**Background**
Police bomb squads need a heavy remote-controlled robot that goes up to a suspect object, lifts or drags it away, and keeps people out of range. The buyer is an integrator who equips response vehicles and adds each squad's own tools and sensors. The product is a tracked bomb disposal robot with an arm and a gripper. About 20 will be built a year.

**Goals**
- Lift 30 kg at full stretch and 60 kg with the arm drawn in.
- Reach at least 1.8 m from the arm's root, all round.
- Stand firm at that reach, with 30 kg, on ground sloping 10°.
- Grip objects up to 250 mm wide.
- Climb stairs of 30° with the arm folded and empty.
- Drive at 2.5 km/h or more on the level.
- Pull 4,000 N at the rear.
- Work for 3 hours on its own supply at a mean draw of 900 W, and without limit on the vehicle's cable.
- Show the operator the way ahead, the rear, the gripper and an all-round view.

**Constraints**
- Stowed in the vehicle: at most 2,250 mm long, 800 mm wide and 1,250 mm high.
- Mass: at most 550 kg.
- On-board supply: 24 V, which the squads' accessories use. The vehicle's cable gives 110 V DC, 15 A.
- Tools mate with a flange to ISO 9409-1-63-4-M6.
- A stop control on the machine must halt all drives and hold the load, while radio and pictures stay on.
- A crew must be able to push the robot away when its drives are dead.
- Outdoor use in rain, mud and dust.
- Build cost: at most €90,000 each.

# The design

**What the loads ask**

I size for 600 kg, which a first count of drives, arm and lead batteries gives. Lithium ones bring the parts counted so far to 539 kg, of 550 allowed, and the rest up to 600 is margin. The track's cords run at 67 mm from the sprocket's axis. A 30° stair then takes 600 × 9.81 × 0.5 / 2 × 0.067 = 99 N m a side, and the 4,000 N pull takes 134 N m.

The arm reaches 600 + 730 + 212 + 479 = 2,021 mm from shoulder to pad centre. Out there 30 kg puts 595 N m on the shoulder. The arm's own weight about doubles that, to an estimated 1,200 N m.

**Short main tracks, with a second pair that folds**

Stair edges lie about 340 mm apart at 30°. The main tracks bear over 705 mm, so they bridge two edges; with the 405 mm front tracks laid down, three.

One fixed track of 1,110 mm would be simpler, but it turns badly. With friction of 0.8 and tracks 570 mm apart, a pivot turn takes 0.8 × 600 × 9.81 × 0.705 / (4 × 0.57) × 0.067 = 98 N m a side. At 1,110 mm it would take 154, above the drives' rated 120.

The front tracks run inside the main ones. Each shares a wheel with its main track, so it needs no drive motor.

**Upright traction motors**

Each motor is 277 mm long, and the hull is 440 mm wide, so two cannot lie end to end across it. Staggered, they would take the batteries' room. I stand them on the tail, each on a worm gear case.

The ratio is 3 × 28/3 = 28. It gives 5.1 × 28 × 0.84 = 120 N m, and 2.9 km/h at 3,200 rpm. The worm has three starts and a lead angle of 14°, so the tracks can turn it backward once the brake is lifted. With one start the angle would be under 5°, and the tracks would drag. A hex key, put in under a plug in each motor cover's roof, lifts the brake.

**Tilting the front tracks without digging into the ground**

The cross shaft lies on the front wheels' axis, 107 mm up. A worm wheel of 172 mm on it would come down to 21 mm. Even cut to the 135° it sweeps, it would reach 46 mm.

So the worm wheel sits above, as a half wheel, and two equal spur pairs carry the torque down. The lower gears are cut back to a 34 mm radius where they face the ground; full teeth would run into the case's floor. A 3 mm shoe of wear steel covers the underside.

The drive gives 1,150 N m. Standing on the tips with 30 kg ahead takes an estimated 990. At rated torque each spur pair carries 575 / 0.042 = 13.7 kN, about 360 N/mm² at the tooth root, so these gears are case-hardened 16MnCr5.

**One worm for four drives**

Tilt, turret and both halves of the shoulder use the same worm gear: module 4, 40:1, 100 mm centres. That makes 80 equal worms a year, bought with their matched wheels from a gear maker, and the cost aim decides it. Only the tilt's half wheel differs.

Each shoulder gearmotor gives 38 N m, and 38 × 40 × 0.45 = 680 N m at its wheel. Two on one 50 mm shaft give 1,360. A single wheel would carry 15 kN on its teeth instead of half that, whenever the arm works at full stretch; the tilt's carries as much only while it lifts the robot. Worm thrust reaches 8.5 kN in the shoulder and 1,150 / 0.85 / 0.08 = 17 kN in the tilt, so tapered roller bearings take it. Between its two 5.5 mm keyseats the shaft has a 39 mm core, which 1,200 N m twists to 103 N/mm².

The turret turns on a four-point slewing ring of 330 mm. On a 10° slope the stretched arm pulls it round with 1,200 × sin 10° = 208 N m, against 360 rated. The worm wheel stands still on a hollow post, and the leads pass through it from a slip ring under the deck.

**Elbow, wrist and gripper**

The elbow needs about 650 N m with 30 kg stretched. One cycloidal reducer bears 610 at starts and stops, so two stand back to back on one input and take 325 each. The 200 W motor gives 0.42 × 2,700 × 0.6 = 680 N m; I rate it at 670. The wrist needs about 245 N m with 30 kg and 445 with 60 kg level, and one reducer gives 450.

A crossed roller ring carries the gripper's tilting moment, so the roll actuator only turns the tool flange. Parallel links open the jaws to 299 mm. The jaw worm's lead angle is under 5°, so it holds the grip without power. Each jaw presses with at least 100 / 0.15 = 667 N.

**Plate, bar and billet for 20 a year**

Casting patterns would be spread over too few robots.

- **Hull and turret:** laser-cut 5052 aluminium, mostly 20 mm, welded. The turret's worm and shoulder seats are bored after welding, from outside, so each wall must leave the tool a straight way in.
- **Deck:** 20 mm steel, three times as stiff as aluminium under the slewing ring, at about 34 kg.
- **Gear cases and the arm's hubs:** milled from billet, with open pockets and bores reached from few sides. The hubs are 7075.
- **Wheels, bearing caps and motor covers:** turned.
- **Arm:** sawn 6063 profiles of 90 and 80 mm, glued and screwed onto square tenons. The upper one's slots take the camera post and the amplifier box. A welded box section would need jigs and added mounts.
- **The arm's cable clips, the turret's amplifier cover and the arm's amplifier box:** sintered PA12, which needs no tool. Cover and box have 3 mm walls.

**Lithium batteries for the mass limit**

Two 12.8 V, 150 Ah lithium iron phosphate batteries hold 3,840 Wh and weigh 32 kg, at 120 Wh/kg. Lead ones would cost less, and their weight would lie low, 220 mm ahead of the rear tipping edge, but at 92 kg the mass limit rules them out. Each battery must give the main fuse's 200 A, and has a heater, as lithium must not be charged in frost.

Other bought parts include brushed 24 V motors, the traction and tilt amplifiers, radio, cameras and a 40 A charger. The seven smaller amplifiers and the controller are made boards. The stop button opens the main contactor and cuts the traction brakes' feed. All brakes then close, while the control supply keeps radio and cameras on.

**Cables along the arm**

One 12 mm trunk cable leaves the turret, loops over the shoulder and runs along the lower arm to the amplifier box on the upper arm. Amplifiers on the arm keep the elbow, wrist and jaw motor leads out of the shoulder loop. That loop flexes at an estimated 49 mm radius, so it needs cable made for bends of four diameters; its tightest bend, an estimated 38 mm, is under the 4 × 12 = 48 mm that such cable allows. The loop must be led wider there before release, and tested. It brushes the motor covers as the turret slews, and wears a braid.

**Building and servicing**

Weld the hull, then fit nose, front tracks, wheels and electrics. Traction drives and main tracks follow, then deck, turret, arm, gripper and camera head. Most covers close last.

For a new main track, the outer rims of the front wheel and sprocket come off and a roller slides back 50 mm. Batteries leave through the belly, with the robot on 250 mm ramps and a lift below.

**Check against the brief**

- **30 kg stretched:** to be tested; the elbow has only 20 N m, or 3%, in hand, and 1.7 kg more in the jaw drive, 1.03 m out, would take 17 of them.
- **60 kg drawn in:** with the gripper hanging and a dry device, the elbow takes an estimated 620 of its 670 N m: to be tested. With the gripper level under a hanging upper arm, the wrist takes 445 of its 450 N m: to be tested. With both level the elbow needs 1,070 N m, which is peak torque only. The pads need friction of 0.44, and the load's centre must lie within 85 mm of the roll axis. A wet or muddy device of 60 kg could slip and go off: missed. The jaws must press twice as hard, which brings the friction down to 0.22, to be tested with mud, but takes a heavier jaw drive. That drive must not lengthen the gripper, and 0.3 m out the wrist's last 5 N m bear only 5 / (9.81 × 0.3) = 1.7 kg more.
- **Reach:** 2.02 m ahead and to the sides. The lower arm must rise about 20° over the motor covers, which leaves 1.98 m, and 50° over the whip antenna, which leaves 600 × cos 50° + 1,421 = 1,807 mm: met. The whip is only 220 mm long for this, and the arm clears its tip by an estimated 20 mm. One of 315 mm would ask for 55° and leave 1.77 m. The radio's range with the short whip must be tested.
- **10° slope:** to be tested; estimated limit 12° over the tail. Lead batteries would give 15°, or 629 × 9.81 × 0.37 × tan 15° = 612 N m in hand on the level, with the centre of mass an estimated 0.37 m up. Lithium takes 60 × 9.81 × 0.22 = 129 of them and the heavier jaw drive up to 1.7 × 9.81 × 1.385 = 23, and 460 / (571 × 9.81 × 0.38) = tan 12°. The robot must not drive in that pose, as it could tip: the control program, which isn't in the model yet, must ramp the tracks to rest and lock them when the encoders show the arm stretched, unless it points ahead over lowered front tracks, where the tipping edge lies 865 mm from the turret's axis instead of 245, so that the robot can still drag objects away. An override must fetch the robot back if its arm jams.
- **Grip width:** met, 299 mm.
- **Stairs:** 99 of 120 N m; grip and balance to be tested.
- **Speed:** met, 2.9 km/h.
- **Pull:** for short pulls only, as 134 N m is above rated torque and below the 200 peak. The buyer must say how long a drag lasts, and the motors' heat be worked out for it. The ground must give friction of 0.76 at 539 kg, which is close to the 0.8 assumed for turning: to be tested.
- **3 hours:** 4.3 h nominal, about 3.4 h if a fifth is lost; cold and ageing to be tested.
- **Vehicle's cable:** met; 24 V × 40 A = 960 W covers the mean draw with 60 W in hand, from 11 A at 110 V.
- **Views:** met with four cameras; the nose picture and one other show at a time. The rear camera turns with the turret, so with the arm turned aside the head camera must show the rear.
- **Stowed size:** met, 2,015 mm long and 1,130 mm high. It is 670 mm wide over the tracks, and about 710 with the arm's cable loops.
- **Mass:** not shown yet. Hull 292, batteries 32, front tracks 81, turret 51, arm 63, gripper 16 and camera head 4 make 539 kg. Lead would make it 599 kg; lithium saves 60 kg, at a cost in money and balance. The 11 kg in hand rest on the assumed 120 Wh/kg and must also carry cables, oil, grease and the heavier jaw drive, so these must be added to the sum before release, and the robot weighed.
- **Tool flange:** met, with four M6 on a 63 mm circle, a 40 mm centring bore and a 6 mm pin hole.
- **24 V for accessories:** missed. The supply is 24 V, but it has no outlet; the hull must get a fused one, sized for the current that the accessories draw.
- **Stop control:** the circuit halts the drives, the brakes and the jaws' worm hold the load, and radio and pictures stay on. But the spring brakes close without a ramp, and with 30 kg stretched over the tail the robot tips at an estimated 2.1 m/s²: their braking must be worked out, and the tracks' lock set to suit.
- **Pushing:** possible with the brakes lifted; force to be tested.
- **Rain, mud and dust:** gaskets, sealant and lip seals close the housings, but the jaws' worm gear runs open; to be tested. The turret's and shoulder's gearmotors stand outside, and their order must still name a protection class.
- **Cost:** not costed; parts and work must be priced against the €90,000 before release. The shared worms, brushed motors and tool-free processes serve it; lithium raises it.
- **Ground clearance:** the nose has only 66 mm, the price of the cross shaft's place.

**Next steps**

The model that follows has neither the heavier jaw drive nor the 24 V outlet yet. All four steps hold up its release, as do the wider cable loop, the full mass sum, the gearmotors' protection class and the pricing.

1. From the slope limit and the stop's hard braking, set the reach at which the tracks lock, loaded and empty, as the stowed arm lies far over the tail.
2. Size the jaw drive, and check elbow and wrist with its weight.
3. Test the radio's range with the short whip.
4. Ask the buyer how long a drag lasts, what current the accessories draw, and whether the 900 W includes it, as the vehicle's cable has only 60 W more. Then lay out the outlet.

design.py (build123d, millimetres) builds the pieces and their assembly, and ends with product, the parts list, where each made piece names the folder of its shop programs. Its other words: bodies: what moves as one, the first standing still; joins: how the copies of a body hold; joints: a tree, each at 0 in the pose drawn; loops: pins that close a linkage; couples: gears, screws, belts and cables; rolls: how it runs on the floor; order: each copy with the way it comes from, and how far; show: about six seconds of the product at work; along: threaded on before the wire is fixed; yearly: how many are made in a year; spec: the ratings, loads, sizes and flows of such a product; drives: what moves each axis; tools: tool points with their payload; harnesses: wires and cables with their ends, holds and runs, cut to length; tolerances: datums, sizes and fits that matter, by piece. Part 1 of 6:

FILE: design.py
"""Tracked bomb disposal robot: hull on two main and two tilting front tracks, turret, arm, gripper, camera head."""
import functools
import math
from collections import defaultdict, namedtuple
from contextlib import contextmanager

from build123d import *


# Forward is +y; y = 0 lies on the axes of the traction motors.
UP, DOWN, RIGHT, LEFT, AHEAD, BACK = (0, 0, 1), (0, 0, -1), (1, 0, 0), (-1, 0, 0), (0, 1, 0), (0, -1, 0)
SIDES = {"left": -1, "right": 1}
EDGE = 0.5  # lead-in chamfer of turned pieces
SLIP = 0.04  # comes off a shaft or spigot that slides into its bore
TIGHT = 0.01  # grip of a bearing: k5 on a shaft, M7 in a bore
SHRINK = 0.05  # comes off the bore of a hub that is put on hot
GASKET_T, SQUEEZED = 3, 2  # sponge gaskets, free and drawn down to their distance rings
EASY = 0.03  # an oversize reamer, for the loose end of a dowel or a film of glue

# Tracks and wheels
WIDTH = 670
TRACK_W, TRACK_T, RIB_H, TRACK_PITCH = 100, 12, 10, 30
LUG_W, LUG_H, GROOVE_W, GROOVE_DEPTH = 24, 12, 28, 15  # drive lugs and their way through the wheels
TRACK_X = (WIDTH - TRACK_W) / 2
WHEEL_D, ROLLER_D, DRUM_D, WHEEL_W, DISH = 170, 110, 122, 80, 12
WHEEL_X = TRACK_X - WHEEL_W / 2
WHEEL_Z = RIB_H + TRACK_T + WHEEL_D / 2
WHEEL_PITCH = 235
WHEEL_YS = [130 + k * WHEEL_PITCH for k in range(3)]
TILT_Y = WHEEL_YS[-1] + WHEEL_PITCH
ROLLER_YS, ROLLER_Z = (160, 730), 327
SPROCKET_Z, SPROCKET_T, SPROCKET_TEETH = 292, 15, 14
FRONT_TEETH, SPIGOT_D, RIM_PCD = 19, 94, 108  # the toothed rings in the front wheel
CARRIER_T, AXLE_STANDOFF = 12, 25
CARRIER_SCREWS = [(-28, 52), (28, 52), (0, 90)]
SLIDE_SCREWS, SLIDE_TAIL, SLIDE_ANGLE = [(-85, 0), (-125, 0)], 173, 30  # track tensioner
SLIDE_BACK, SLIDE_ON = 50, 30  # its travel for fitting a track, and for taking it up
JACK_SCREWS, JACK_T, JACK_L = [(-234, -18), (-234, 18)], 15, 100

# Front tracks
FLIPPER_L, FLIPPER_ANGLE = 405, 28
FLIPPER_X = 135
FRAME_SEAT = 68
FRAME_X = FLIPPER_X - AXLE_STANDOFF
SPOOL_L = WHEEL_X + WHEEL_W - FLIPPER_X
TILT_HALF = WHEEL_X + WHEEL_W - DISH
SHAFT_D, HUB_D, SLEEVE_D = 50, 76, 60  # tilt shaft, king post and shoulder shaft
HUB_BORE = SHAFT_D + EASY  # F7, to slide on ground shafting of h6

# Hull
WALL = 20
HULL_X = WHEEL_X - AXLE_STANDOFF
ROOM_X = HULL_X - WALL
BELLY_Z, FLOOR_Z, RIM_Z, DECK_Z = 140, 150, 427, 447
TAIL_Y, REAR_Y, FRONT_Y = -112, 85, 720
TAIL_X, TAIL_T, TAIL_Z, SHELF_Z, LID_T = 84, 12, 311, 221, 6
NOSE_X, NOSE_Z, BUSH_D, BUSH_FLANGE, SEAL_W = 90, 357, 60, 4, 8
SKID_Z, SKID_HALF, SKID_FLOOR, SKID_ANGLE, SKID_R = 69, 42, 3, 45, 10  # the flat under the nose, and its ramps
SHOE_RAMP, SHOE_SCREW_X, SHOE_SCREW_UP = 96, 35, 84
DECK_SIDE_YS, DECK_END_XS = (175, 290, 420, 540, 660), (-100, 100)
DECK_SCREWS = [(s * (HULL_X - WALL / 2), y) for s in (-1, 1) for y in DECK_SIDE_YS] + [(x, REAR_Y + WALL / 2) for x in DECK_END_XS]
HATCH_Y, HATCH_SIZE, HATCH_WAY, HATCH_T = 627, (396, 172), (356, 146), 4
HATCH_SCREWS = [(x, HATCH_Y + y) for x in (-188, -65, 65, 188) for y in (-79.5, 79.5)]
STOP_AT, KEY_AT, COAX_AT = (-140, 640), (140, 640), (150, 125)
TAIL_SHELF_XS, TAIL_CHEEK_ZS = (130, 195), (175, 240, 275, 300)
TAIL_LID_YS, TAIL_GLAND_X = (-70, 65), 56
TAIL_WAY_ZS = (170, 250)
BUFFER_Z, TOW_SCREWS = 172, [(-40, 177), (40, 177), (-40, 245), (40, 245)]
TETHER_AT, TETHER_FLANGE, TETHER_SCREWS = (-25, 404), (38, 38, 3), [(x, z) for x in (-15, 15) for z in (-15, 15)]
RAIL_YS, RAIL_SCREW_Z, RAIL_AT, RAIL_D = (130, 350, 590), 413, (24, 28), 16
RAIL_FOOT = 10
NOSE_SCREWS, NOSE_DOWELS = [(x, z) for x in (-42, 42) for z in (170, 346)], [(0, 170), (0, 343)]
CHEEK_SCREWS = [(766, 116), (730, 195), (730, 275), (760, 340), (840, 340), (945, 340), (950, 275), (950, 195), (906, 119)]
CHEEK_DOWELS, DOWEL_D = [(738, 150), (915, 340)], 8
NOSE_LID_Y = 895
NOSE_LID_SCREWS = [(0, NOSE_LID_Y + y) for y in (-40, 40)]
NOSE_CAMERA_AT, NOSE_LAMP_AT, NOSE_GLAND_AT = (35, NOSE_LID_Y), (-38, NOSE_LID_Y), (-75, 412)
DOME_D, DOME_H = 104, 42  # over the tilt motor

# Worm gears: axial module, teeth, starts, centre distance, face width, length of thread
Mesh = namedtuple("Mesh", "module teeth starts centres face thread")
BIG = Mesh(4, 40, 1, 100, 36, 90)  # tilt, turret and shoulder
TRACTION = Mesh(3, 28, 3, 60, 26, 54)  # a lead of 14 degrees, which starts under load and can be pushed backward
GRIP = Mesh(2.5, 32, 1, 55, 21, 44)
Spur = namedtuple("Spur", "module teeth face")
TILT_GEAR = Spur(3, 28, 36)  # two equal pairs, which keep the large worm wheel up inside the nose
TILT_RANGE, SEGMENT_R, TILT_KEY_L = (-45, 90), 34, 125  # the lower gears are cut back wherever they come to face the ground
BACKLASH, PRESSURE = 0.25, math.radians(20)
SECTOR_Z = WHEEL_Z + TILT_GEAR.module * TILT_GEAR.teeth
TILT_WORM_Z = SECTOR_Z + BIG.centres
WORM_SPAN, WORM_END, WORM_DRIVE_D, WORM_KEY_Z = 100, 182, 19, 160  # from the worm's middle
WHEEL_HUB_L, GEARMOTOR_PCD = 20, 66
# Gearmotors: gear case, length and width of its neck, the motor's diameter and length, its axis above the flange, and the grams of gearbox, motor and output
Gearmotor = namedtuple("Gearmotor", "watts case neck neck_w d length mid grams")
GEARMOTOR, GEARMOTOR_LEAD = Gearmotor(250, (76, 84, 66), 42, 58, 68, 104, 38, (1700, 2300, 400)), 160
TILT_MOTOR = Gearmotor(500, (92, 100, 80), 27, 64, 90, 120, 47, (3400, 4600, 440))
NOSE_Y = FRONT_Y + 2 * (WORM_SPAN + WALL)
DOME_Y = FRONT_Y - WALL - TILT_MOTOR.mid

# Traction drives
MOTOR_X, MOTOR_D, COVER_D, COVER_BORE = 163, 124, 136, 128
SPROCKET_Y = -TRACTION.centres
CASE_W, CASE_H, CASE_YS, CASE_ROOM, END_PLATE_T = 124, 96, (-118, 62), 76, 23
CASE_Z = SHELF_Z + END_PLATE_T
NECK_Z = CASE_Z + CASE_H + END_PLATE_T
CASE_SCREWS = [(x, y) for x in (-50, 50) for y in (-100, 48)]
CASE_EDGE_XS = (-42, 42)  # threads for accessories, shut with screws
CASE_DOWELS = [(50, -14), (-50, 24)]
CAP_D, CAP_T, CAP_PCD = 92, 8, 78
DRIVE_D, COUPLING_BORE, SEAL_LAND = 35, 16, 42
NECK_D, NECK_PCD, NECK_PILOT, MOTOR_PCD, MOTOR_PILOT = 100, 76, 38, 112, 50
MOTOR_Z, SEAM_Z, COVER_TOP, COVER_ROOF, COVER_STEP = 420, 607, 705, 8, 4
OUTLET_R, OUTLET_Z, OUTLET_W, CLIP_Z, CLIP_SCREW_Y, MOTOR_CABLE_D = 82, 620, 24, 567, 15, 16
RELEASE_AT = (-30, 0)  # the screw that lifts the brake by hand
STEADY_Z, STEADY_WAYS = 430, (-45, 135)  # screws in the foot of each cover, which bear on the motor
ROOF_SCREWS, WHIP_R, WHIP_L = [(0, -40), (0, 40)], 27, 220  # the lower arm passes over the whip at 50 degrees
COAX_WAY, COAX_TIE_ZS = 210, (495, 684)  # the whip's lead runs up the outer side of its cover, outside the turret's sweep

# Electrics in the hull
BATTERY, BATTERY_X, POLES = (170, 483, 234), 112, {"-": (-50, 215), "+": (50, 215)}
BATTERY_Y, BATTERY_Z = REAR_Y + WALL + 4 + BATTERY[1] / 2, BELLY_Z - SQUEEZED
WELL, DOOR, DOOR_SCREWS = (176, 489), (214, 524), [(x, y) for x in (-98, 98) for y in (-208, -70, 70, 208)]
WELL_CORNER, TRAY_T, TRAY_H, TRAY_LEG, TRAY_PLAY = 3, 1.5, 80, 60, 0.5
CROSS_BAR_YS, CROSS_BAR_W, PAD_T, PAD_SQUEEZED = (230, 470), 40, 20, 14
CROSS_BAR_Z = BATTERY_Z + BATTERY[2] + PAD_SQUEEZED
SHEET_T, PLATE_T = 3, 8
STUD_X, BUS_BAR_L, BLOCK_TOP, GEAR_H = 24, 65, 40, 40
FUSE_AT = (105, 385)
CONTACTOR_AT, FUSE_BLOCK_AT = ((FUSE_AT[0], FUSE_AT[1] - drop) for drop in (BUS_BAR_L, 2 * BUS_BAR_L + BLOCK_TOP))
CONTROLLER_AT, TILT_AMPLIFIER_AT, RESISTOR_AT = (-115, 345), (-105, 205), (0, 274)
EAR_X, SIDE_UNIT_AT, SIDE_EAR = 48, (650, 240), 58
DRIVER_Y, DRIVER_SCREWS = -25, [(x, y) for x in (-45, 45) for y in (-68, 68)]
AMPLIFIER, CONTROLLER, BOARD_T, SPREADER_T, GAP_PAD_T, SPACER_L = (80, 70), (130, 90), 1.6, 5, 0.5, 10
AMPLIFIER_SCREWS = [(x, y) for x in (-35, 35) for y in (-30, 30)]
CONTROLLER_SCREWS = [(x, y) for x in (-60, 0, 60) for y in (-40, 40)]
COLLECTOR_D, COLLECTOR_L, COLLECTOR_PCD, COLLECTOR_FLANGE, COLLECTOR_LEAD = 50, 190, 66, 5, 15  # the turret's slip ring
DRAG_TUBE, DRAG_WALL, DRAG_FOOT, DRAG_STUB = 20, 1.5, 8, 20

# Turret; its sizes run from its own axis, its heights from the floor
TURRET_Y, TURRET_ANGLE = 375, -6
RING_D, RACE_D, RING_BORE, RING_H, RING_STEP, RING_PCDS = 330, 245, 160, 32, 3, (300, 190)
RING_SUNK, RING_PILOT, RING_PLAY = 2.5, 220, 0.1  # its registers in the deck and under the turret
POST_FLANGE, POST_PCD, POST_BORE = 130, 104, 30
BASE_Z = DECK_Z + RING_H + RING_STEP
TURRET_MID, TURRET_HALF, TURRET_TOP = 10, 148, 818
TURRET_DEPTH = WORM_SPAN + WALL
SLEW_Z, SHOULDER_Z = 536, 682
LIFT_Z = SHOULDER_Z + BIG.centres
LIFT_XS = (TURRET_MID - 100, TURRET_MID + 100)
TURRET_LID_SCREWS = [(TURRET_MID + s * (TURRET_HALF - WALL / 2), y) for s in (-1, 1) for y in (-80, 80)]
TURRET_BOARDS = [(TURRET_MID + x, 685) for x in (-85, 0, 85)]
FRONT_COVER, FRONT_FLANGE, FRONT_COVER_Z = (264, 146, 78), (2 * TURRET_HALF, 154), 662
FRONT_COVER_SCREWS = [(x, z) for x in (-140, 140) for z in (-55, 55)]
WINDOW, WINDOW_Z = (130, 40), 618  # cable way to the amplifiers
FACE_PLATE_ZS = (504, 604)
FACE_PLATE_SCREWS = [(TURRET_MID + x, 592) for x in (-136, -25, 45, 136)]
BRIDGE_Z, BRIDGE_SCREWS = 588, [(-16, 618), (16, 618)]
PEDESTAL, PEDESTAL_TAB, PEDESTAL_SCREW_X = (92, 84, 70), -63, 34
PEDESTAL_COVER_SCREWS = [(-24, 16), (24, 16), (0, -30)]
REAR_CAMERA_D, REAR_CAMERA_Z, CLAMP_SCREW_X, CLAMP_OUT = 40, 854, 10, 46
HOOD_AT, HOOD_SCREW_Y, LID_GLAND_AT = (-70, 62), 46, (TURRET_MID, -35)
CHEEK_GLAND_AT = (-85, 642)  # under the sweep of the folded arm
SHOULDER_CAP_D, SHOULDER_CAP_T, SHOULDER_CAP_PCD, SENSOR_PITCH = 126, 12, 108, 36
MAGNET, HOLDER_BORE, HOLDER_FLANGE, HOLDER_PCD = (10, 3), (25, 7), (58, 6), 38

# Arm
LOWER_L, LOWER_ANGLE = 600, 21
FOLDED = 135  # the lower arm's angle when a load is drawn in
UPPER_L = 730
ARM_X, HUB_W, SHOULDER_D, ELBOW_D, WRIST_W = -164, 100, 140, 140, 70
LOWER_X = ARM_X - HUB_W / 2
Strut = namedtuple("Strut", "size cavity slot depth tenon screw")
LOWER_STRUT, UPPER_STRUT = Strut(90, 56, 10, 8, 90, 12), Strut(80, 48, 8, 11, 90, 10)
SHOULDER_NECK, ELBOW_NECK, KNUCKLE_NECK, TENON_SCREWS = 125, 72, 52, (25, 70)
BOND_GAP, TENON_R = 0.4, 4  # epoxy takes up the scatter of the extruded cavity, and seals its ends
HUB_RECESS, CONE_BASE, CONE_L, CONE_PCD, ELBOW_CONE_L = 20, 28, 66, 100, 57
CONE_GLANDS = {"cone in": 150, "cone out": 0}  # degrees up from the arm
CLIP_YS, CLIP_EYE, ARM_CABLE_D, ARM_GLAND = (210, 330), (16, 2), 12, 20
REDUCER_D, REDUCER_FLANGE, REDUCER_PCD, CARRIER_D, CARRIER_PCD = 113, 14, 127, 84, 64
KNUCKLE_D, KNUCKLE_W, KNUCKLE_WALL, KNUCKLE_PILOT, JOINT_GAP = 92, 102, 18, 2, 3
KNUCKLE_X = ARM_X + JOINT_GAP
UPPER_X = KNUCKLE_X + UPPER_STRUT.size / 2
ARM_MOTOR_D, ARM_MOTOR_L, ARM_MOTOR_PCD, ARM_MOTOR_PILOT = 62, 118, 40, 25
MOTOR_ROOM, MOTOR_CAP_D, MOTOR_CAP_L, MOTOR_CAP_PCD, LEAD_RISE = 70, 76, 42, 84, 9
BOX_X, BOX_Y, BOX, BOX_FLANGE, BOX_LIP = -160, 400, (110, 320, 97), (116, 346), 12
BOX_LID_SCREWS = [(s * (BOX[0] - BOX_LIP) / 2, y) for s in (-1, 1) for y in (-125, 0, 125)]
BOX_BOARDS = [(-10, -105 + 74 * k) for k in range(4)]
BOX_SCREWS = [(x, y) for x in (-45, 45) for y in (-166, 166)]
BOX_NUTS = [(UPPER_X - BOX_X + x, y) for x in (-20, 20) for y in (-182, 182)]
BOX_WAYS, BOX_WAY_D = [(UPPER_X - BOX_X, y) for y in (-142, 142)], 16

# Wrist and gripper
GRIPPER_X = ARM_X - WRIST_W / 2
WRIST_PAD, PAD_SCREWS, PAD_PILOT = 76, [(x, y) for x in (-17, 17) for y in (-27, 27)], 20
ROLL_D, ROLL_BORE, ROLL_L, ROLL_FLOOR, ROLL_FLANGE, ACTUATOR_L, ROLL_LEAD_Z = 104, 80, 104, 10, 6, 56, 24
ROLL_BEARING, ROLL_RACE, ROLL_SUNK = (55, 120, 15), 85, 5.4  # crossed roller ring RU 85
TOOL_D, TOOL_PCD, TOOL_PILOT, TOOL_T = 80, 63, 40, 11  # ISO 9409-1-63-4-M6
TOOL_SEAT, TOOL_SPIGOT, OUTPUT_FACE = ROLL_FLANGE + ROLL_BEARING[2], 8, 12
TOOL_Y = WRIST_PAD + ROLL_L + TOOL_SEAT + TOOL_T
GRIP_NECK_L, JAW_MOTOR_D, JAW_MOTOR_L, JAW_MOTOR_PCD, JAW_MOTOR_PILOT = 158, 42, 130, 35, 25
PALM_T, PALM_GAP, PALM_SCREW_X, LINK_T, PIN_D = 12, 38, 28, 8, 10
SPRING_PIN_D, SPRING_PIN_L, PIN_DEPTH = 8, 36, 11
PIVOT, IDLER_OFFSET, LINK_L, DOWEL_R = (GRIP.centres, GRIP_NECK_L + 46), (-27, 45), 150, 22
BLOCK_YS, BLOCK_SCREWS = (PIVOT[1] + 30, PIVOT[1] + 62), [(x, PIVOT[1] + 53) for x in (-8, 8)]
JAW_FACE, JAW_L, JAW_T, JAW_PAD, JAW_RANGE = -35, 190, 20, (130, 70, 4), (-63, 6.8)
JAW_SCREWS = [(-35, 0), (35, 0)]
CAMERA_SCREWS, SADDLE_Z, SADDLE_H = [(0, -14), (0, 14)], 64, 26

# Camera head; heights from the upper arm's axis
POST_Y, POST_D, POST_FOOT_D, POST_FOOT_H, POST_L = 96, 48, 78, 26, 132
POST_NUTS, POST_TOP_PCD, PAN_FLANGE_T = [(x, y) for x in (-20, 20) for y in (-24, 24)], 64, 14
SERVO_D, SERVO_L, SERVO_PCD, HORN_D, HORN_T, HORN_PCD = 50, 42, 38, 38, 4, 28
HEAD_BASE, HEAD_CASE, HEAD_SCREW_X, TILT_RISE = (130, 70, 74), (112, 66, 72), 46, 36
HEAD_GROOVE_YS, HEAD_GROOVE_L = (-22, -8), 86
HEAD_VENT_X, HEAD_FITTING_Z, HEAD_FITTINGS = -30, 54, {-56: 4, -8: 4, 54: 8}  # threads for accessories on its back, shut with screws
CRADLE_RISE, CRADLE_HALF, LAMP_X, LAMP_BAR_T = 48, 58, -92, 5

# Standard sizes: coarse pitch, clearance hole, head, socket and counterbore of ISO 4762 screws
METRIC = {3: (0.5, 3.4, 5.5, 2.5, 6.5), 4: (0.7, 4.5, 7, 3, 8), 5: (0.8, 5.5, 8.5, 4, 10), 6: (1, 6.6, 10, 5, 11),
          8: (1.25, 9, 13, 6, 15), 10: (1.5, 11, 16, 8, 18), 12: (1.75, 13.5, 18, 10, 20)}
# DIN 6885 keys by shaft: width, height, depth in the shaft, depth in the hub
KEYS = {12: (4, 4, 2.5, 1.8), 16: (5, 5, 3, 2.3), 19: (6, 6, 3.5, 2.8), 35: (10, 8, 5, 3.3), 50: (14, 9, 5.5, 3.8)}
# Bearings: bore, outside, width, grams, as ordered
Bearing = namedtuple("Bearing", "bore outside width grams bought")
BEARINGS = {"6205": Bearing(25, 52, 15, 130, "sealed ball bearing 6205 2RS C4, 25 x 52 x 15"),
            "6010": Bearing(50, 80, 16, 260, "sealed ball bearing 6010 2RS, 50 x 80 x 16"),
            "7204": Bearing(20, 47, 14, 110, "sealed angular contact ball bearing 7204 2RS, 20 x 47 x 14"),
            "30205": Bearing(25, 52, 16.25, 150, "tapered roller bearing 30205, 25 x 52 x 16.25"),
            "32007": Bearing(35, 62, 18, 220, "tapered roller bearing 32007, 35 x 62 x 18"),
            "30210": Bearing(50, 90, 21.75, 540, "tapered roller bearing 30210, 50 x 90 x 21.75")}
INNER_WIDTHS = {"30210": 20}  # ISO 355 width B, where an inner ring is narrower than its bearing and clamped on both faces
SEATS = {code: bearing.outside - TIGHT for code, bearing in BEARINGS.items()}
# The wheels' outer rings turn under their load, and go in with retaining compound: R7 in aluminium, which still grips at 60 C, and N7 in steel
WHEEL_SEAT, ROLLER_SEAT = (BEARINGS["6205"].outside - grip for grip in (0.05, 0.025))
# DIN 988 shims behind one outer ring of each opposed pair, picked until the play is gone: bore, nominal pack
SHIMS = {"7204": (37, 0.5), "30205": (42, 1.5), "32007": (50, 0.5), "30210": (70, 2)}
SHOULDER_SEAT = 4.25  # the caps' spigots push the shoulder bearings this far into the cheeks
SHAFT_SHORT = 1  # the shoulder shaft ends this far inside the hub, so that its end washer clamps

PLATE, BILLET, STRONG, PROFILE = "aluminium 5052-H32", "aluminium 6061-T6", "aluminium 7075-T6", "aluminium 6063-T6"
STEEL, SHAFT, CASE_STEEL, BRONZE, STAINLESS = "structural steel S355", "steel C45", "case-hardening steel 16MnCr5", "phosphor bronze", "stainless steel 304"
SPONGE = "foam"  # closed-cell EPDM
BLACK, OLIVE, SLATE, GREY, DUSTY = "#1b1d21 paint", "#34382a paint", "#343b46 paint", "#77777f paint", "#a8917e paint"
BRIGHT, ZINC, NYLON, TREAD, RUBBER = "aluminium", "zinc steel", "#23293a plastic", "#574d42 plastic", "black rubber"


# ---------------------------------------------------------------- Features that many pieces share

PIECES = {}  # name: its entry in product
FEATURES = defaultdict(lambda: defaultdict(list))  # name: its holes, turned sections and keyways, for the machines
WORK = {"piece": None, "drilled": True}


def register(name, entry, make):
    """Enters a piece in the parts list, and notes its features while it is built."""
    PIECES[name] = entry

    @functools.wraps(make)
    def build():
        WORK["piece"] = name
        FEATURES.pop(name, None)
        shape = make()
        if FEATURES[name]["threads"]:
            entry["threads"] = FEATURES[name]["threads"]
        return shape

    build.piece = name
    return build


def made(name, material, finish, **more):
    return lambda make: register(name, {"folder": name.lower().replace(" ", "_"), "material": material, "finish": finish, **more}, make)


def bought(name, order, finish, grams, material="steel", **more):
    return lambda make: register(name, {"bought": order, "finish": finish, "material": material, "grams": grams, **more}, make)


def note(kind, feature):
    FEATURES[WORK["piece"]][kind].append(feature)


def polar(radius, degrees, centre=(0, 0)):
    return (centre[0] + radius * math.cos(math.radians(degrees)), centre[1] + radius * math.sin(math.radians(degrees)))


def ring(pcd, count, start=0, centre=(0, 0)):
    """The points of a bolt circle."""
    return [polar(pcd / 2, start + 360 * k / count, centre) for k in range(count)]


def around(centre, points, turn=0):
    c, s = polar(1, turn)
    return [(centre[0] + c * x - s * y, centre[1] + s * x + c * y) for x, y in points]


def on(points, z):
    return [(x, y, z) for x, y in points]


def at(point, axis=UP, x=None):
    """A place whose z runs along the axis."""
    return Location(Plane(point, x_dir=x or (AHEAD if abs(axis[0]) > 0.9 else RIGHT), z_dir=axis))


def outline(points, plane=Plane.XY):
    return plane * Face(Wire.make_polygon(points))


def half_section(outside, inside=(), start=0, edge=EDGE):
    """Half the section of a turned piece, from steps (diameter, up to z) and cones (from diameter, to diameter, up to z). Square outer corners are chamfered."""
    def run(steps):
        z, points = start, []
        for step in steps:
            points += [(step[0] / 2, z), (step[-2] / 2, step[-1])]
            z = step[-1]
        return points

    corners = run(outside) + run(inside or [(0, outside[-1][-1])])[::-1]
    corners = [Vector(p) for k, p in enumerate(corners) if math.dist(p, corners[k - 1]) > 1e-6]
    points = []
    for before, corner, after in zip(corners[-1:] + corners, corners, corners[1:] + corners[:1]):
        come, go = corner - before, after - corner
        if edge and corner.X > 0 and come.normalized().cross(go.normalized()).Z > 0.999 and min(come.length, go.length) > 2.2 * edge:
            points += [corner - come.normalized() * edge, corner + go.normalized() * edge]
        else:
            points.append(corner)
    note("sections", [(p.X, p.Y) for p in points])
    return outline(points, Plane.XZ)


def rod(d, length, start=(0, 0, 0), axis=UP, mode=Mode.ADD):
    with Locations(at(start, axis)):
        Cylinder(d / 2, length, align=(Align.CENTER, Align.CENTER, Align.MIN), mode=mode)


def block(size, start=(0, 0, 0), corner=0, mode=Mode.ADD):
    """A block that stands on start, with its upright edges rounded."""
    with BuildSketch(Plane(start), mode=Mode.PRIVATE) as base:
        RectangleRounded(size[0], size[1], corner) if corner else Rectangle(size[0], size[1])
    extrude(base.sketch, size[2], mode=mode)


def cut_holes(points, way, steps, pointed):
    """Takes out a stepped hole, (diameter, down to depth) for each step, at every point."""
    if not WORK["drilled"]:
        return
    section, top = [(0, 0)], 0
    for d, depth in steps:
        section += [(d / 2, top), (d / 2, depth)]
        top = depth
    section.append((0, top + 0.3 * steps[-1][0] * pointed))
    with Locations(*[at(p, way) for p in points]):
        add(Solid.revolve(outline(section, Plane.XZ), 360, Axis.Z), mode=Mode.SUBTRACT)


def drill(points, way, d, depth, blind=False, kind="drill"):
    for p in points:
        note("holes", {"kind": kind, "at": p, "way": way, "d": d, "depth": depth, "blind": blind})
    cut_holes(points, way, [(d, depth + 1), (d - 0.25, depth + 1.5)] if blind and kind == "ream" else [(d, depth)], blind and kind != "flat")


def ream(points, way, d, depth, blind=False):
    drill(points, way, d, depth, blind, "ream")


def spotface(points, way, d, depth):
    drill(points, way, d, depth, True, "flat")


def clearance(points, way, m, depth, sunk=0):
    """Holes for screws to pass, counterbored if the heads are sunk."""
    if sunk:
        spotface(points, way, METRIC[m][4], sunk)
    drill([tuple(Vector(p) + Vector(way) * sunk) for p in points], way, METRIC[m][1], depth - sunk)


def thread(start, way, m, length, male=True, pitch=None):
    note("threads", {"male": male, "d": m, "pitch": pitch or METRIC[m][0], "from": tuple(start), "to": tuple(Vector(start) + Vector(way) * length)})


def tap(points, way, m, depth, blind=False, pitch=None, drilled=0):
    """Tapped holes; blind ones are drilled three pitches deeper."""
    pitch = pitch or METRIC[m][0]
    core, drilled = round(m - pitch, 2), drilled or depth + 3 * pitch * blind
    for p in points:
        note("holes", {"kind": "tap", "at": p, "way": way, "d": core, "depth": drilled, "blind": blind, "m": m, "pitch": pitch, "thread": depth})
        thread(p, way, m, depth, False, pitch)
    cut_holes(points, way, [(m, depth)] + [(core, drilled)] * (drilled > depth), blind)


def lead_in(point, way, d):
    """Chamfers the mouth of a bored seat."""
    note("lead-ins", {"at": point, "way": way, "d": d})
    if WORK["drilled"]:
        with Locations(at(point, way)):
            Cone(d / 2 + EDGE, d / 2 - EDGE, 2 * EDGE, align=(Align.CENTER, Align.CENTER, Align.MIN), mode=Mode.SUBTRACT)


def keyways(d, z0, z1, angles=(0,)):
    """DIN 6885 keyways through a hub."""
    width, _, _, depth = KEYS[d]
    for angle in angles:
        note("keyways", {"w": width, "to": d / 2 + depth, "from": z0, "until": z1, "angle": angle})
        if WORK["drilled"]:
            with Locations(Rot(0, 0, angle) * Pos(0, 0, z0)):
                Box(d / 2 + depth, width, z1 - z0, align=(Align.MIN, Align.CENTER, Align.MIN), mode=Mode.SUBTRACT)


def keyseats(d, z, length, sides=(1,)):
    """DIN 6885 keyseats in a shaft along z."""
    width, _, depth, _ = KEYS[d]
    for side in sides:
        note("keyseats", {"w": width, "floor": d / 2 - depth, "z": z, "length": length, "side": side, "top": d / 2})
        with BuildSketch(Plane((side * (d / 2 - depth), 0, z), x_dir=UP, z_dir=(side, 0, 0)), mode=Mode.PRIVATE) as seat:
            SlotOverall(length, width)
        extrude(seat.sketch, depth + 1, mode=Mode.SUBTRACT)


def bent_section(points, t=SHEET_T, radius=0):
    """The section of a strip along the points of its middle line, in the XZ plane; the inside radius is one thickness unless it is given."""
    radius = radius or t
    note("strips", (points, t, radius))
    with BuildSketch(Plane.XZ, mode=Mode.PRIVATE) as section:
        with BuildLine():
            FilletPolyline(*points, radius=radius + t / 2)
        trace(line_width=t)
    return section.sketch


def wheel_d(mesh):
    return mesh.module * mesh.teeth


def worm_d(mesh):
    return 2 * mesh.centres - wheel_d(mesh)


def worm_lead(mesh):
    return math.pi * mesh.module * mesh.starts


def worm_tip(mesh):
    return round(worm_d(mesh) + 2 * mesh.module, 1)


def worm_root(mesh):
    return round(worm_d(mesh) - 2.4 * mesh.module, 1)


def thread_half(mesh, radius):
    """Half the thickness of the worm's thread at a radius."""
    return math.pi * mesh.module / 4 + (worm_d(mesh) / 2 - radius) * math.tan(PRESSURE)


def worm_steps(mesh, neck):
    """The blank of the thread, with its ends bevelled down to the neck."""
    return [(neck, -mesh.thread / 2), (neck, worm_tip(mesh), mesh.module - mesh.thread / 2), (worm_tip(mesh), mesh.thread / 2 - mesh.module), (worm_tip(mesh), neck, mesh.thread / 2)]


def cut_worm(mesh):
    """A right-handed thread along z; a groove lies toward +x at z = 0."""
    lead, pitch, root, tip = worm_lead(mesh), math.pi * mesh.module, worm_root(mesh) / 2, worm_tip(mesh) / 2 + 0.5
    floor, mouth = (pitch / 2 - thread_half(mesh, r) for r in (root, tip))
    groove = Solid.sweep(outline([(root, -floor), (tip, -mouth), (tip, mouth), (root, floor)], Plane.XZ), Edge.make_helix(lead, lead, root), is_frenet=True)
    turns = math.ceil((mesh.thread / 2 + floor) / pitch)
    for k in range(1 - turns - mesh.starts, turns):
        add(Pos(0, 0, k * pitch) * groove, mode=Mode.SUBTRACT, clean=False)


def tooth_gap(mesh, z, outside):
    """The room that the worm's thread sweeps out of its wheel, at z beside the middle plane."""
    pitch, tip = wheel_d(mesh) / 2, worm_tip(mesh) / 2 + 0.2 * mesh.module
    root = mesh.centres - math.sqrt(tip ** 2 - z ** 2)

    def flank(r, side):
        swept = []
        for x in (root + (r - root) * k / 60 for k in range(61)):
            along = worm_lead(mesh) * math.atan2(z, mesh.centres - x) / math.tau + side * (thread_half(mesh, math.hypot(z, mesh.centres - x)) + BACKLASH / 2)
            y = math.sqrt(max(r * r - x * x, 0))
            swept.append(side * along / pitch + abs(math.atan2(y, x) - y / pitch))
        return Vector(*polar(r, side * math.degrees(max(swept))), z)

    left, right = ([flank(root + (outside - root) * share, side) for share in (0.02, 0.2, 0.45, 0.72, 1)] for side in (-1, 1))
    return Wire([Edge.make_spline(left), Edge.make_line(left[-1], right[-1]), Edge.make_spline(right[::-1]), Edge.make_line(right[0], left[0])])


def throated_wheel(mesh):
    """A worm wheel whose teeth wrap round the worm, about z = 0; a tooth stands on +x there."""
    outside = wheel_d(mesh) / 2 + 1.5 * mesh.module
    gap = Solid.make_loft([tooth_gap(mesh, k * (mesh.face + 1) / 6, outside + 0.5) for k in range(-3, 4)])
    with BuildPart(mode=Mode.PRIVATE) as p:
        Cylinder(outside, mesh.face)
        Torus(mesh.centres, worm_d(mesh) / 2 - mesh.module, mode=Mode.SUBTRACT)
        with PolarLocations(0, mesh.teeth, 180 / mesh.teeth):
            add(gap, mode=Mode.SUBTRACT)
    return p.part


def spur_outline(gear):
    """Involute teeth; one stands on +x."""
    pitch = wheel_d(gear) / 2
    base, root, tip = pitch * math.cos(PRESSURE), pitch - 1.25 * gear.module, pitch + gear.module
    involute = lambda a: math.tan(a) - a
    half = lambda r: math.degrees(math.pi / 2 / gear.teeth - BACKLASH / 4 / pitch + involute(PRESSURE) - involute(math.acos(min(base / r, 1))))
    step, edges = 360 / gear.teeth, []
    for a in (k * step for k in range(gear.teeth)):
        rise, fall = ([polar(r, a + s * half(r)) for r in (root, (root + pitch) / 2, pitch, (pitch + tip) / 2, tip)] for s in (-1, 1))
        edges += [Edge.make_spline([Vector(q) for q in rise]), Edge.make_line(rise[-1], fall[-1]), Edge.make_spline([Vector(q) for q in fall[::-1]]), Edge.make_line(fall[0], polar(root, a + step - half(root)))]
    return Face(Wire(edges))


def belt_wraps(pulleys):
    """For pulleys (x, y, radius) in anticlockwise turn: the angles at which a taut belt comes onto each and leaves it."""
    leaves = []
    for (x0, y0, r0), (x1, y1, r1) in zip(pulleys, pulleys[1:] + pulleys[:1]):
        leaves.append(math.degrees(math.atan2(y1 - y0, x1 - x0) - math.acos((r0 - r1) / math.hypot(x1 - x0, y1 - y0))))
    return [(come, come + (go - come) % 360) for come, go in zip(leaves[-1:] + leaves, leaves)]


def belt_face(pulleys, out):
    arcs = [[polar(r + out, a, (x, y)) for a in (come, (come + go) / 2, go)] for (x, y, r), (come, go) in zip(pulleys, belt_wraps(pulleys))]
    return Face(Wire([edge for arc, following in zip(arcs, arcs[1:] + arcs[:1]) for edge in (Edge.make_three_point_arc(*arc), Edge.make_line(arc[2], following[0]))]))


def belt_stations(pulleys, phase=180):
    """Places a pitch apart on the cords of a belt, x outward; one lies at the angle phase on the first pulley."""
    wraps, stretches = belt_wraps(pulleys), []
    for k, ((x, y, r), (come, go)) in enumerate(zip(pulleys, wraps)):
        r, (x1, y1, r1) = r + TRACK_T / 2, pulleys[(k + 1) % len(pulleys)]
        stretches += [(r * math.radians(go - come), (x, y), r, come, True), (math.dist(polar(r, go, (x, y)), polar(r1 + TRACK_T / 2, go, (x1, y1))), (x, y), r, go, False)]
    whole = sum(s[0] for s in stretches)
    count, first, places = round(whole / TRACK_PITCH), stretches[0][2] * math.radians((phase - wraps[0][0]) % 360), []
    for k in range(count):
        run = (first + k * whole / count) % whole
        for length, centre, r, angle, curved in stretches:
            if run <= length:
                places.append(Pos(*centre) * Rot(0, 0, angle + curved * math.degrees(run / r)) * Pos(r, 0 if curved else run))
                break
            run -= length
    return places


# ---------------------------------------------------------------- Hull
# Side plates are drawn in the robot's y and z, cross walls in its x and z, level plates in its x and y.

def rectangle(x0, x1, y0, y1, corner=0, mode=Mode.ADD):
    with Locations(((x0 + x1) / 2, (y0 + y1) / 2)):
        RectangleRounded(x1 - x0, y1 - y0, corner, mode=mode) if corner else Rectangle(x1 - x0, y1 - y0, mode=mode)


def worm_seat(centre, mouth=WALL, d=SEATS["30205"]):
    """The bore for a worm's bearing in a wall, with the threads for its cap or gearmotor."""
    rod(d, WALL, (*centre, 0), mode=Mode.SUBTRACT)
    inward = DOWN if mouth else UP
    lead_in((*centre, mouth), inward, d)
    tap(on(ring(GEARMOTOR_PCD, 4, 45, centre), mouth), inward, 6, WALL)


def ears(centre):
    return around(centre, [(-EAR_X, 0), (EAR_X, 0)])


@made("Hull floor", PLATE, BLACK)
def make_hull_floor():
    with BuildPart() as p:
        with BuildSketch():
            rectangle(-ROOM_X, ROOM_X, TAIL_Y, FRONT_Y)
            with Locations((-ROOM_X, BATTERY_Y), (ROOM_X, BATTERY_Y)):
                RectangleRounded(WELL[0] + 2 * (ROOM_X - BATTERY_X), WELL[1], WELL_CORNER, mode=Mode.SUBTRACT)  # battery wells
        extrude(amount=FLOOR_Z - BELLY_Z)
        tap(on(around((0, DRIVER_Y), DRIVER_SCREWS), FLOOR_Z - BELLY_Z), DOWN, 5, FLOOR_Z - BELLY_Z)
        tap([(s * (BATTERY_X + x), BATTERY_Y + y, FLOOR_Z - BELLY_Z) for s in (-1, 1) for x, y in DOOR_SCREWS if x < 0], DOWN, 6, FLOOR_Z - BELLY_Z)
    return p.part


@made("Hull side", PLATE, OLIVE)
def make_hull_side():
    with BuildPart() as p:
        with BuildSketch():
            rectangle(REAR_Y, FRONT_Y, BELLY_Z, RIM_Z)
            rectangle(TAIL_Y, REAR_Y, BELLY_Z, SHELF_Z - WALL)
        extrude(amount=WALL)
        carriers = [q for y in WHEEL_YS for q in around((y, WHEEL_Z), CARRIER_SCREWS)] + [(ROLLER_YS[0] - y, ROLLER_Z - z) for y, z in CARRIER_SCREWS]
        tap(on(carriers + around((ROLLER_YS[1], ROLLER_Z), SLIDE_SCREWS, SLIDE_ANGLE), WALL), DOWN, 10, WALL)
        tap(on(around((ROLLER_YS[1], ROLLER_Z), JACK_SCREWS, SLIDE_ANGLE), WALL), DOWN, 8, WALL)
        tap(on(around(SIDE_UNIT_AT, [(0, -SIDE_EAR), (0, SIDE_EAR)]) + [(y, RAIL_SCREW_Z) for y in RAIL_YS], WALL), DOWN, 6, WALL)
        tap([(y, RIM_Z, WALL / 2) for y in DECK_SIDE_YS], BACK, 8, 18, blind=True)
        tap([(BATTERY_Y + y, BELLY_Z, WALL / 2) for x, y in DOOR_SCREWS if x > 0], AHEAD, 6, 11, blind=True)
    return p.part


@made("Rear wall", PLATE, OLIVE)
def make_rear_wall():
    with BuildPart() as p:
        with BuildSketch():
            rectangle(-ROOM_X, ROOM_X, FLOOR_Z, RIM_Z)
            rectangle(-27, 27, *TAIL_WAY_ZS, 12, Mode.SUBTRACT)  # cable way to the tail
        extrude(amount=WALL)
        drill([(*TETHER_AT, WALL)], DOWN, 20.5, WALL)
        tap(on(around(TETHER_AT, TETHER_SCREWS), WALL), DOWN, 3, 11, blind=True)
        tap(on(ears(RESISTOR_AT), WALL), DOWN, 5, 12, blind=True)
        tap([(x, RIM_Z, WALL / 2) for x in DECK_END_XS], BACK, 8, 18, blind=True)
    return p.part


GEARMOTOR_SEAT = BEARINGS["30205"].outside + EASY


@made("Front wall", PLATE, OLIVE)
def make_front_wall():
    with BuildPart() as p:
        with BuildSketch():
            rectangle(-ROOM_X, ROOM_X, FLOOR_Z, RIM_Z)
        extrude(amount=WALL)
        worm_seat((0, TILT_WORM_Z), d=GEARMOTOR_SEAT)
        clearance(on(NOSE_SCREWS, WALL), DOWN, 10, WALL)
        ream(on(NOSE_DOWELS, 0), UP, DOWEL_D + EASY, 11, blind=True)
        tap(on(ears(FUSE_AT) + ears(CONTACTOR_AT) + ears(FUSE_BLOCK_AT) + ears(TILT_AMPLIFIER_AT), WALL), DOWN, 5, 12, blind=True)
        tap(on(around(CONTROLLER_AT, CONTROLLER_SCREWS), WALL), DOWN, 3, 9, blind=True)
        tap([(*NOSE_GLAND_AT, WALL)], DOWN, 12, WALL, pitch=1.5)
    return p.part


@made("Tail cheek", PLATE, BLACK)
def make_tail_cheek():
    with BuildPart() as p:
        with BuildSketch():
            rectangle(TAIL_Y, REAR_Y, FLOOR_Z, TAIL_Z)
        extrude(amount=TAIL_T)
        tap([(TAIL_Y, z, TAIL_T / 2) for z in TAIL_CHEEK_ZS], RIGHT, 6, 16, blind=True)
        tap([(y, TAIL_Z, TAIL_T / 2) for y in TAIL_LID_YS], BACK, 5, 12, blind=True)
    return p.part


@made("Tail shelf", PLATE, BLACK)
def make_tail_shelf():
    with BuildPart() as p:
        with BuildSketch():
            rectangle(TAIL_X, MOTOR_X + CASE_W / 2, TAIL_Y, REAR_Y)
        extrude(amount=WALL)
        tap(on(around((MOTOR_X, 0), CASE_SCREWS), WALL), DOWN, 10, WALL)
        tap([(x, TAIL_Y, WALL / 2) for x in TAIL_SHELF_XS], AHEAD, 8, 18, blind=True)
    return p.part


@made("Tail plate", STEEL, BLACK)
def make_tail_plate():
    with BuildPart() as p:
        with BuildSketch():
            rectangle(-HULL_X, HULL_X, BELLY_Z, SHELF_Z, 3)
            rectangle(-TAIL_X, TAIL_X, FLOOR_Z, TAIL_Z)
        extrude(amount=TAIL_T)
        clearance([(s * x, SHELF_Z - WALL / 2, TAIL_T) for s in (-1, 1) for x in TAIL_SHELF_XS], DOWN, 8, TAIL_T)
        clearance([(s * (TAIL_X - TAIL_T / 2), z, TAIL_T) for s in (-1, 1) for z in TAIL_CHEEK_ZS], DOWN, 6, TAIL_T)
        tap(on(TOW_SCREWS + [(-MOTOR_X, BUFFER_Z), (MOTOR_X, BUFFER_Z)], TAIL_T), DOWN, 8, TAIL_T)
    return p.part


TAIL_LID = (2 * TAIL_X, REAR_Y - 1 - TAIL_Y + TAIL_T)
TAIL_LID_Y = TAIL_Y - TAIL_T + TAIL_LID[1] / 2
TAIL_LID_SCREWS = [(s * (TAIL_X - TAIL_T / 2), y) for s in (-1, 1) for y in TAIL_LID_YS]


@made("Tail ledge", PLATE, BLACK)
def make_tail_ledge():  # closes the seat of the lid's gasket
    with BuildPart() as p:
        block((2 * (TAIL_X - TAIL_T), WALL, TAIL_T))
    return p.part


@made("Tail lid gasket", SPONGE, RUBBER)
def make_tail_lid_gasket():
    return gasket(TAIL_LID, [side - 2 * TAIL_T for side in TAIL_LID], TAIL_LID_SCREWS, 5, (0, TAIL_LID_Y))


@made("Tail lid", PLATE, BLACK)
def make_tail_lid():
    with BuildPart() as p:
        with BuildSketch():
            with Locations((0, TAIL_LID_Y)):
                RectangleRounded(*TAIL_LID, 3)
        extrude(amount=LID_T)
        clearance(on(TAIL_LID_SCREWS, LID_T), DOWN, 5, LID_T)
        tap([(s * TAIL_GLAND_X, 0, LID_T) for s in (-1, 1)], DOWN, 25, LID_T, pitch=1.5)
    return p.part


@made("Tow plate", STEEL, BLACK)
def make_tow_plate():
    with BuildPart() as p:
        with BuildSketch():
            rectangle(-56, 56, 160, 262, 10)
        extrude(amount=PLATE_T)
        clearance(on(TOW_SCREWS, PLATE_T), DOWN, 8, PLATE_T)
    return p.part


@made("Tow eye", STEEL, OLIVE)
def make_tow_eye():
    foot, out, eye_d = 80, 28, 24
    with BuildPart() as p:
        with BuildSketch():
            Polygon((0, -foot / 2), (out, -eye_d), (out, eye_d), (0, foot / 2), align=None)
            with Locations((out, 0)):
                Circle(eye_d)
                Circle(eye_d / 2, mode=Mode.SUBTRACT)
        extrude(amount=CARRIER_T)
    return p.part


NOSE_HALF = NOSE_X - WALL


def up_the_ramp(s, length, out=0):
    """A point (y, z) along the nose's front or rear ramp, and out from its face."""
    (y, z), = around((SKID_HALF, SKID_Z), [(length, -out)], SKID_ANGLE)
    return TILT_Y + s * y, z


def off_the_ramp(s):
    return polar(1, s * SKID_ANGLE - 90)


def nose_outline():
    front, rear = (up_the_ramp(s, (abs(y - TILT_Y) - SKID_HALF) / math.cos(math.radians(SKID_ANGLE))) for s, y in ((1, NOSE_Y), (-1, FRONT_Y)))
    with BuildSketch(mode=Mode.PRIVATE) as s:
        Polygon(up_the_ramp(-1, 0), up_the_ramp(1, 0), front, (NOSE_Y, NOSE_Z), (FRONT_Y, NOSE_Z), rear, align=None)
        fillet(s.vertices().filter_by(lambda v: v.X > FRONT_Y + 1), SKID_R)
        fillet(s.vertices().group_by(Axis.X)[0], 3)
    return s.sketch


@made("Nose case", BILLET, OLIVE)
def make_nose_case():
    """The closed case of the tilt gear."""
    with BuildPart() as p:
        with BuildSketch():
            add(nose_outline())
            rectangle(FRONT_Y + WALL, NOSE_Y - WALL, SECTOR_Z + 10, TILT_WORM_Z + 32, 14, Mode.SUBTRACT)
            half = wheel_d(TILT_GEAR) / 2 + 5
            rectangle(TILT_Y - half, TILT_Y + half, SKID_Z + SKID_FLOOR, SECTOR_Z, 18, Mode.SUBTRACT)
            with Locations((TILT_Y, SECTOR_Z)):
                Circle(wheel_d(BIG) / 2 + 9, mode=Mode.SUBTRACT)
        extrude(amount=NOSE_HALF, both=True)
        rod(SEATS["30205"], NOSE_Y - FRONT_Y, (FRONT_Y, TILT_WORM_Z, 0), RIGHT, Mode.SUBTRACT)
        lead_in((FRONT_Y, TILT_WORM_Z, 0), RIGHT, SEATS["30205"])
        lead_in((NOSE_Y, TILT_WORM_Z, 0), LEFT, SEATS["30205"])
        tap([(NOSE_Y, z, x) for x, z in ring(GEARMOTOR_PCD, 4, 45, (0, TILT_WORM_Z))], LEFT, 6, 14, blind=True)
        tap([(FRONT_Y, z, x) for x, z in NOSE_SCREWS], RIGHT, 10, 17, blind=True)
        ream([(FRONT_Y, z, x) for x, z in NOSE_DOWELS], RIGHT, DOWEL_D, 11, blind=True)
        for s in (-1, 1):
            tap(on(CHEEK_SCREWS, s * NOSE_HALF), (0, 0, -s), 6, 17, blind=True)
            ream(on(CHEEK_DOWELS, s * NOSE_HALF), (0, 0, -s), DOWEL_D, 11, blind=True)
            tap([(*up_the_ramp(s, SHOE_SCREW_UP), x) for x in (-SHOE_SCREW_X, SHOE_SCREW_X)], tuple(-Vector(off_the_ramp(s))), 8, 15, blind=True)
        tap([(y, NOSE_Z, x) for x, y in NOSE_LID_SCREWS], BACK, 6, 12, blind=True)
        spotface([(y, NOSE_Z, x) for x, y in around(NOSE_CAMERA_AT, CAMERA_SCREWS) + around(NOSE_LAMP_AT, CAMERA_SCREWS)], BACK, 9, 5)
        drill([(NOSE_LID_Y, NOSE_Z, 0)], BACK, 20, NOSE_Z - TILT_WORM_Z - 32)  # filler for fluid grease
    return p.part


@made("Nose cheek", BILLET, OLIVE)
def make_nose_cheek():
    with BuildPart() as p:
        with BuildSketch():
            add(nose_outline())
            with Locations((TILT_Y, WHEEL_Z), (TILT_Y, SECTOR_Z)):
                Circle(BUSH_D / 2, mode=Mode.SUBTRACT)
        extrude(amount=WALL)
        for z in (WHEEL_Z, SECTOR_Z):
            lead_in((TILT_Y, z, 0), UP, BUSH_D)
            lead_in((TILT_Y, z, WALL), DOWN, BUSH_D)
        clearance(on(CHEEK_SCREWS, WALL), DOWN, 6, WALL)
        ream(on(CHEEK_DOWELS, WALL), DOWN, DOWEL_D + EASY, WALL)
    return p.part


@made("Skid shoe", "wear steel 450 HB", BLACK)
def make_skid_shoe():  # covers the underside of the case and its cheeks, 66 above the ground
    middle = SHEET_T / 2
    bend = -middle * math.tan(math.radians(SKID_ANGLE / 2))
    with BuildPart() as p:
        line = [up_the_ramp(s, length, middle) for s, length in ((-1, SHOE_RAMP), (-1, bend), (1, bend), (1, SHOE_RAMP))]
        extrude(bent_section(line, radius=SKID_R), NOSE_X, both=True)
        for s in (-1, 1):
            (y, z), (dy, dz) = up_the_ramp(s, SHOE_SCREW_UP), off_the_ramp(s)
            clearance([(y, x, z) for x in (-SHOE_SCREW_X, SHOE_SCREW_X)], (dy, 0, dz), 8, SHEET_T)
    return p.part


@made("Nose lid", PLATE, OLIVE)
def make_nose_lid():  # shuts the filler, and carries the front camera and its lamp
    with BuildPart() as p:
        block((2 * NOSE_HALF - 20, 104, LID_T), (0, NOSE_LID_Y, 0), 6)
        clearance(on(NOSE_LID_SCREWS, LID_T), DOWN, 6, LID_T)
        clearance(on(around(NOSE_CAMERA_AT, CAMERA_SCREWS) + around(NOSE_LAMP_AT, CAMERA_SCREWS), LID_T), DOWN, 4, LID_T)
    return p.part


@made("Deck", STEEL, OLIVE)
def make_deck():
    with BuildPart() as p:
        with BuildSketch():
            rectangle(-HULL_X, HULL_X, REAR_Y, FRONT_Y, 3)
            with Locations((0, HATCH_Y)):
                RectangleRounded(*HATCH_WAY, 12, mode=Mode.SUBTRACT)
            with Locations((0, TURRET_Y)):
                Circle(SHAFT_D / 2, mode=Mode.SUBTRACT)
        extrude(amount=WALL)
        clearance(on(DECK_SCREWS, WALL), DOWN, 8, WALL, sunk=9)
        with BuildSketch(Plane((0, TURRET_Y, WALL))):
            Circle((RING_D + RING_PLAY) / 2)
            Circle(RACE_D / 2 - 2, mode=Mode.SUBTRACT)
        extrude(amount=-RING_SUNK, mode=Mode.SUBTRACT)
        lead_in((0, TURRET_Y, WALL), DOWN, SHAFT_D)
        tap(on(ring(RING_PCDS[0], 12, 15, (0, TURRET_Y)) + ring(POST_PCD, 6, 0, (0, TURRET_Y)), 0), UP, 10, WALL)
        tap(on(ring(COLLECTOR_PCD, 4, 45, (0, TURRET_Y)), 0), UP, 4, 9, blind=True)
        tap(on(HATCH_SCREWS, WALL), DOWN, 5, 13, blind=True)
        tap([(*COAX_AT, WALL)], DOWN, 12, WALL, pitch=1.5)
    return p.part

@made("Hatch", STEEL, OLIVE)
def make_hatch():
    with BuildPart() as p:
        with BuildSketch():
            with Locations((0, HATCH_Y)):
                RectangleRounded(*HATCH_SIZE, 8)
            with Locations(STOP_AT, KEY_AT):
                Circle(22.5 / 2, mode=Mode.SUBTRACT)  # IEC 60947-5-1 panel hole
            with Locations((0, DOME_Y)):
                Circle(DOME_D / 2 - HATCH_T, mode=Mode.SUBTRACT)
        extrude(amount=HATCH_T)
        clearance(on(HATCH_SCREWS, HATCH_T), DOWN, 5, HATCH_T)
    return p.part


@made("Hatch dome", STEEL, OLIVE)
def make_hatch_dome():
    with BuildPart() as p:
        revolve(half_section([(DOME_D, DOME_H)], [(DOME_D - 2 * HATCH_T, DOME_H - HATCH_T), (0, DOME_H)], edge=1), Axis.Z)
    return p.part


DISTANCE_RINGS = {4: 7, 5: 8, 6: 10}  # outside diameter, by screw


def gasket(outside, inside, screws, m, centre=(0, 0), corner=7):
    with BuildPart() as p:
        with BuildSketch(), Locations(centre):
            RectangleRounded(*outside, 8)
            RectangleRounded(*inside, corner, mode=Mode.SUBTRACT)
        extrude(amount=GASKET_T)
        drill(on(screws, GASKET_T), DOWN, DISTANCE_RINGS[m], GASKET_T)
    return p.part


@made("Hatch gasket", SPONGE, RUBBER)
def make_hatch_gasket():
    return gasket(HATCH_SIZE, HATCH_WAY, HATCH_SCREWS, 5, (0, HATCH_Y))


@made("Rail bracket", BILLET, BRIGHT)
def make_rail_bracket():
    """Its foot stays inboard of the track, and its head reaches over it."""
    eye = RAIL_D / 2 + 5
    with BuildPart() as p:
        with BuildSketch() as s:
            rectangle(0, RAIL_FOOT, -11, RAIL_AT[1])
            rectangle(0, RAIL_AT[0] + eye, RAIL_AT[1] - eye, RAIL_AT[1] + eye)
            fillet(s.vertices().filter_by(lambda v: v.X > 0), 4)
        extrude(amount=WALL)
        ream([(*RAIL_AT, WALL)], DOWN, RAIL_D + EASY, WALL)
        clearance([(RAIL_FOOT, 0, WALL / 2)], LEFT, 6, RAIL_FOOT, sunk=5)
    return p.part


@made("Side rail", STAINLESS, "stainless steel")
def make_side_rail():
    with BuildPart() as p:
        revolve(half_section([(RAIL_D, RAIL_YS[-1] - RAIL_YS[0] + WALL)]), Axis.Z)
    return p.part


@made("Cross bar", PLATE, OLIVE)
def make_cross_bar():  # ties the sides together, and holds the batteries down
    with BuildPart() as p:
        block((2 * ROOM_X, CROSS_BAR_W, TAIL_T))
    return p.part


@made("Battery pad", SPONGE, RUBBER)
def make_battery_pad():
    with BuildPart() as p:
        block((BATTERY[0] - 20, CROSS_BAR_W, PAD_T), corner=3)
    return p.part


@made("Battery door", STEEL, BLACK)
def make_battery_door():
    """With its rims it is a tray. With the tracks on ramps 250 high, a scissor lift takes it down with the battery standing in it."""
    with BuildPart() as p:
        block((*DOOR, LID_T), corner=8)
        clearance(on(DOOR_SCREWS, LID_T), DOWN, 6, LID_T)
    return p.part


@made("Battery rim", "steel DC01", BLACK)
def make_battery_rim():  # holds one side and two corners of the battery
    side, end = (size / 2 + TRAY_PLAY + TRAY_T / 2 for size in BATTERY[:2])
    with BuildPart() as p:
        extrude(bent_section([(-end, side - TRAY_LEG), (-end, side), (end, side), (end, side - TRAY_LEG)], TRAY_T), TRAY_H / 2, both=True)
    return p.part


@made("Battery door gasket", SPONGE, RUBBER)
def make_battery_door_gasket():
    return gasket(DOOR, WELL, DOOR_SCREWS, 6, corner=WELL_CORNER)


BUS_BAR_T = 2


@made("Bus bar", "copper", "tin")
def make_bus_bar():
    with BuildPart() as p:
        with BuildSketch():
            SlotCenterToCenter(BUS_BAR_L, 20, rotation=90)
        extrude(amount=BUS_BAR_T)
        clearance([(0, s * BUS_BAR_L / 2, BUS_BAR_T) for s in (-1, 1)], DOWN, 8, BUS_BAR_T)
    return p.part


DRAG_Z = RIM_Z + DRAG_FOOT


@made("Drag tube", PROFILE, BRIGHT)
def make_drag_tube():  # takes the slip ring's rotor round with the turret, and its leads up through the king post
    with BuildPart() as p:
        with BuildSketch():
            Rectangle(DRAG_TUBE, DRAG_TUBE)
            Rectangle(DRAG_TUBE - 2 * DRAG_WALL, DRAG_TUBE - 2 * DRAG_WALL, mode=Mode.SUBTRACT)
        extrude(amount=BRIDGE_Z + 2 * SHEET_T - DRAG_Z)
    return p.part


DRAG_HOLE = DRAG_TUBE + 0.6


@made("Cable bridge", "mild steel S235", ZINC)
def make_cable_bridge():  # turns the drag tube
    back, lip, leg, width = SHEET_T / 2 - WORM_SPAN, 20, 42, 52
    with BuildPart() as p:
        extrude(bent_section([(back, leg), (back, SHEET_T / 2), (lip, SHEET_T / 2)]), width / 2, both=True)
        clearance([(-WORM_SPAN, x, z - BRIDGE_Z) for x, z in BRIDGE_SCREWS], RIGHT, 5, SHEET_T)
        block((DRAG_HOLE, DRAG_HOLE, SHEET_T), mode=Mode.SUBTRACT)
    return p.part


# ---------------------------------------------------------------- Running gear

AXLE_FOOT = 30
AXLE_SEAT = AXLE_STANDOFF + DISH
END_PLAY = 0.3
AXLE_LAND, HUB_CAP_SEAT = 32, 6  # for the lip seal and the hub cap
AXLE_L = AXLE_STANDOFF + WHEEL_W - DISH - HUB_CAP_SEAT + END_PLAY


@made("Wheel carrier", STEEL, BLACK)
def make_wheel_carrier():
    with BuildPart() as p:
        with BuildSketch() as s:
            Polygon((-26, -28), (26, -28), (48, 56), (14, 106), (-14, 106), (-48, 56), align=None)
            fillet(s.vertices(), 14)
            Circle(AXLE_FOOT / 2, mode=Mode.SUBTRACT)
        extrude(amount=CARRIER_T)
        clearance(on(CARRIER_SCREWS, CARRIER_T), DOWN, 10, CARRIER_T)
    return p.part


@made("Tension slide", STEEL, BLACK)
def make_tension_slide():
    with BuildPart() as p:
        with BuildSketch():
            rectangle(-SLIDE_TAIL, 28, -28, 28, 12)
            Circle(AXLE_FOOT / 2, mode=Mode.SUBTRACT)
            near, far = SLIDE_SCREWS[0][0] + SLIDE_BACK, SLIDE_SCREWS[1][0] - SLIDE_ON
            with Locations(((near + far) / 2, 0)):
                SlotCenterToCenter(near - far, METRIC[10][1], mode=Mode.SUBTRACT)
        extrude(amount=CARRIER_T)
    return p.part


@made("Stub axle", STEEL, BLACK)
def make_stub_axle():
    with BuildPart() as p:
        revolve(half_section([(AXLE_FOOT - 0.3, CARRIER_T), (40, AXLE_STANDOFF), (AXLE_LAND, AXLE_SEAT), (BEARINGS["6205"].bore, AXLE_L)], start=5), Axis.Z)
        tap([(0, 0, AXLE_L)], DOWN, 10, 20, blind=True)
    return p.part
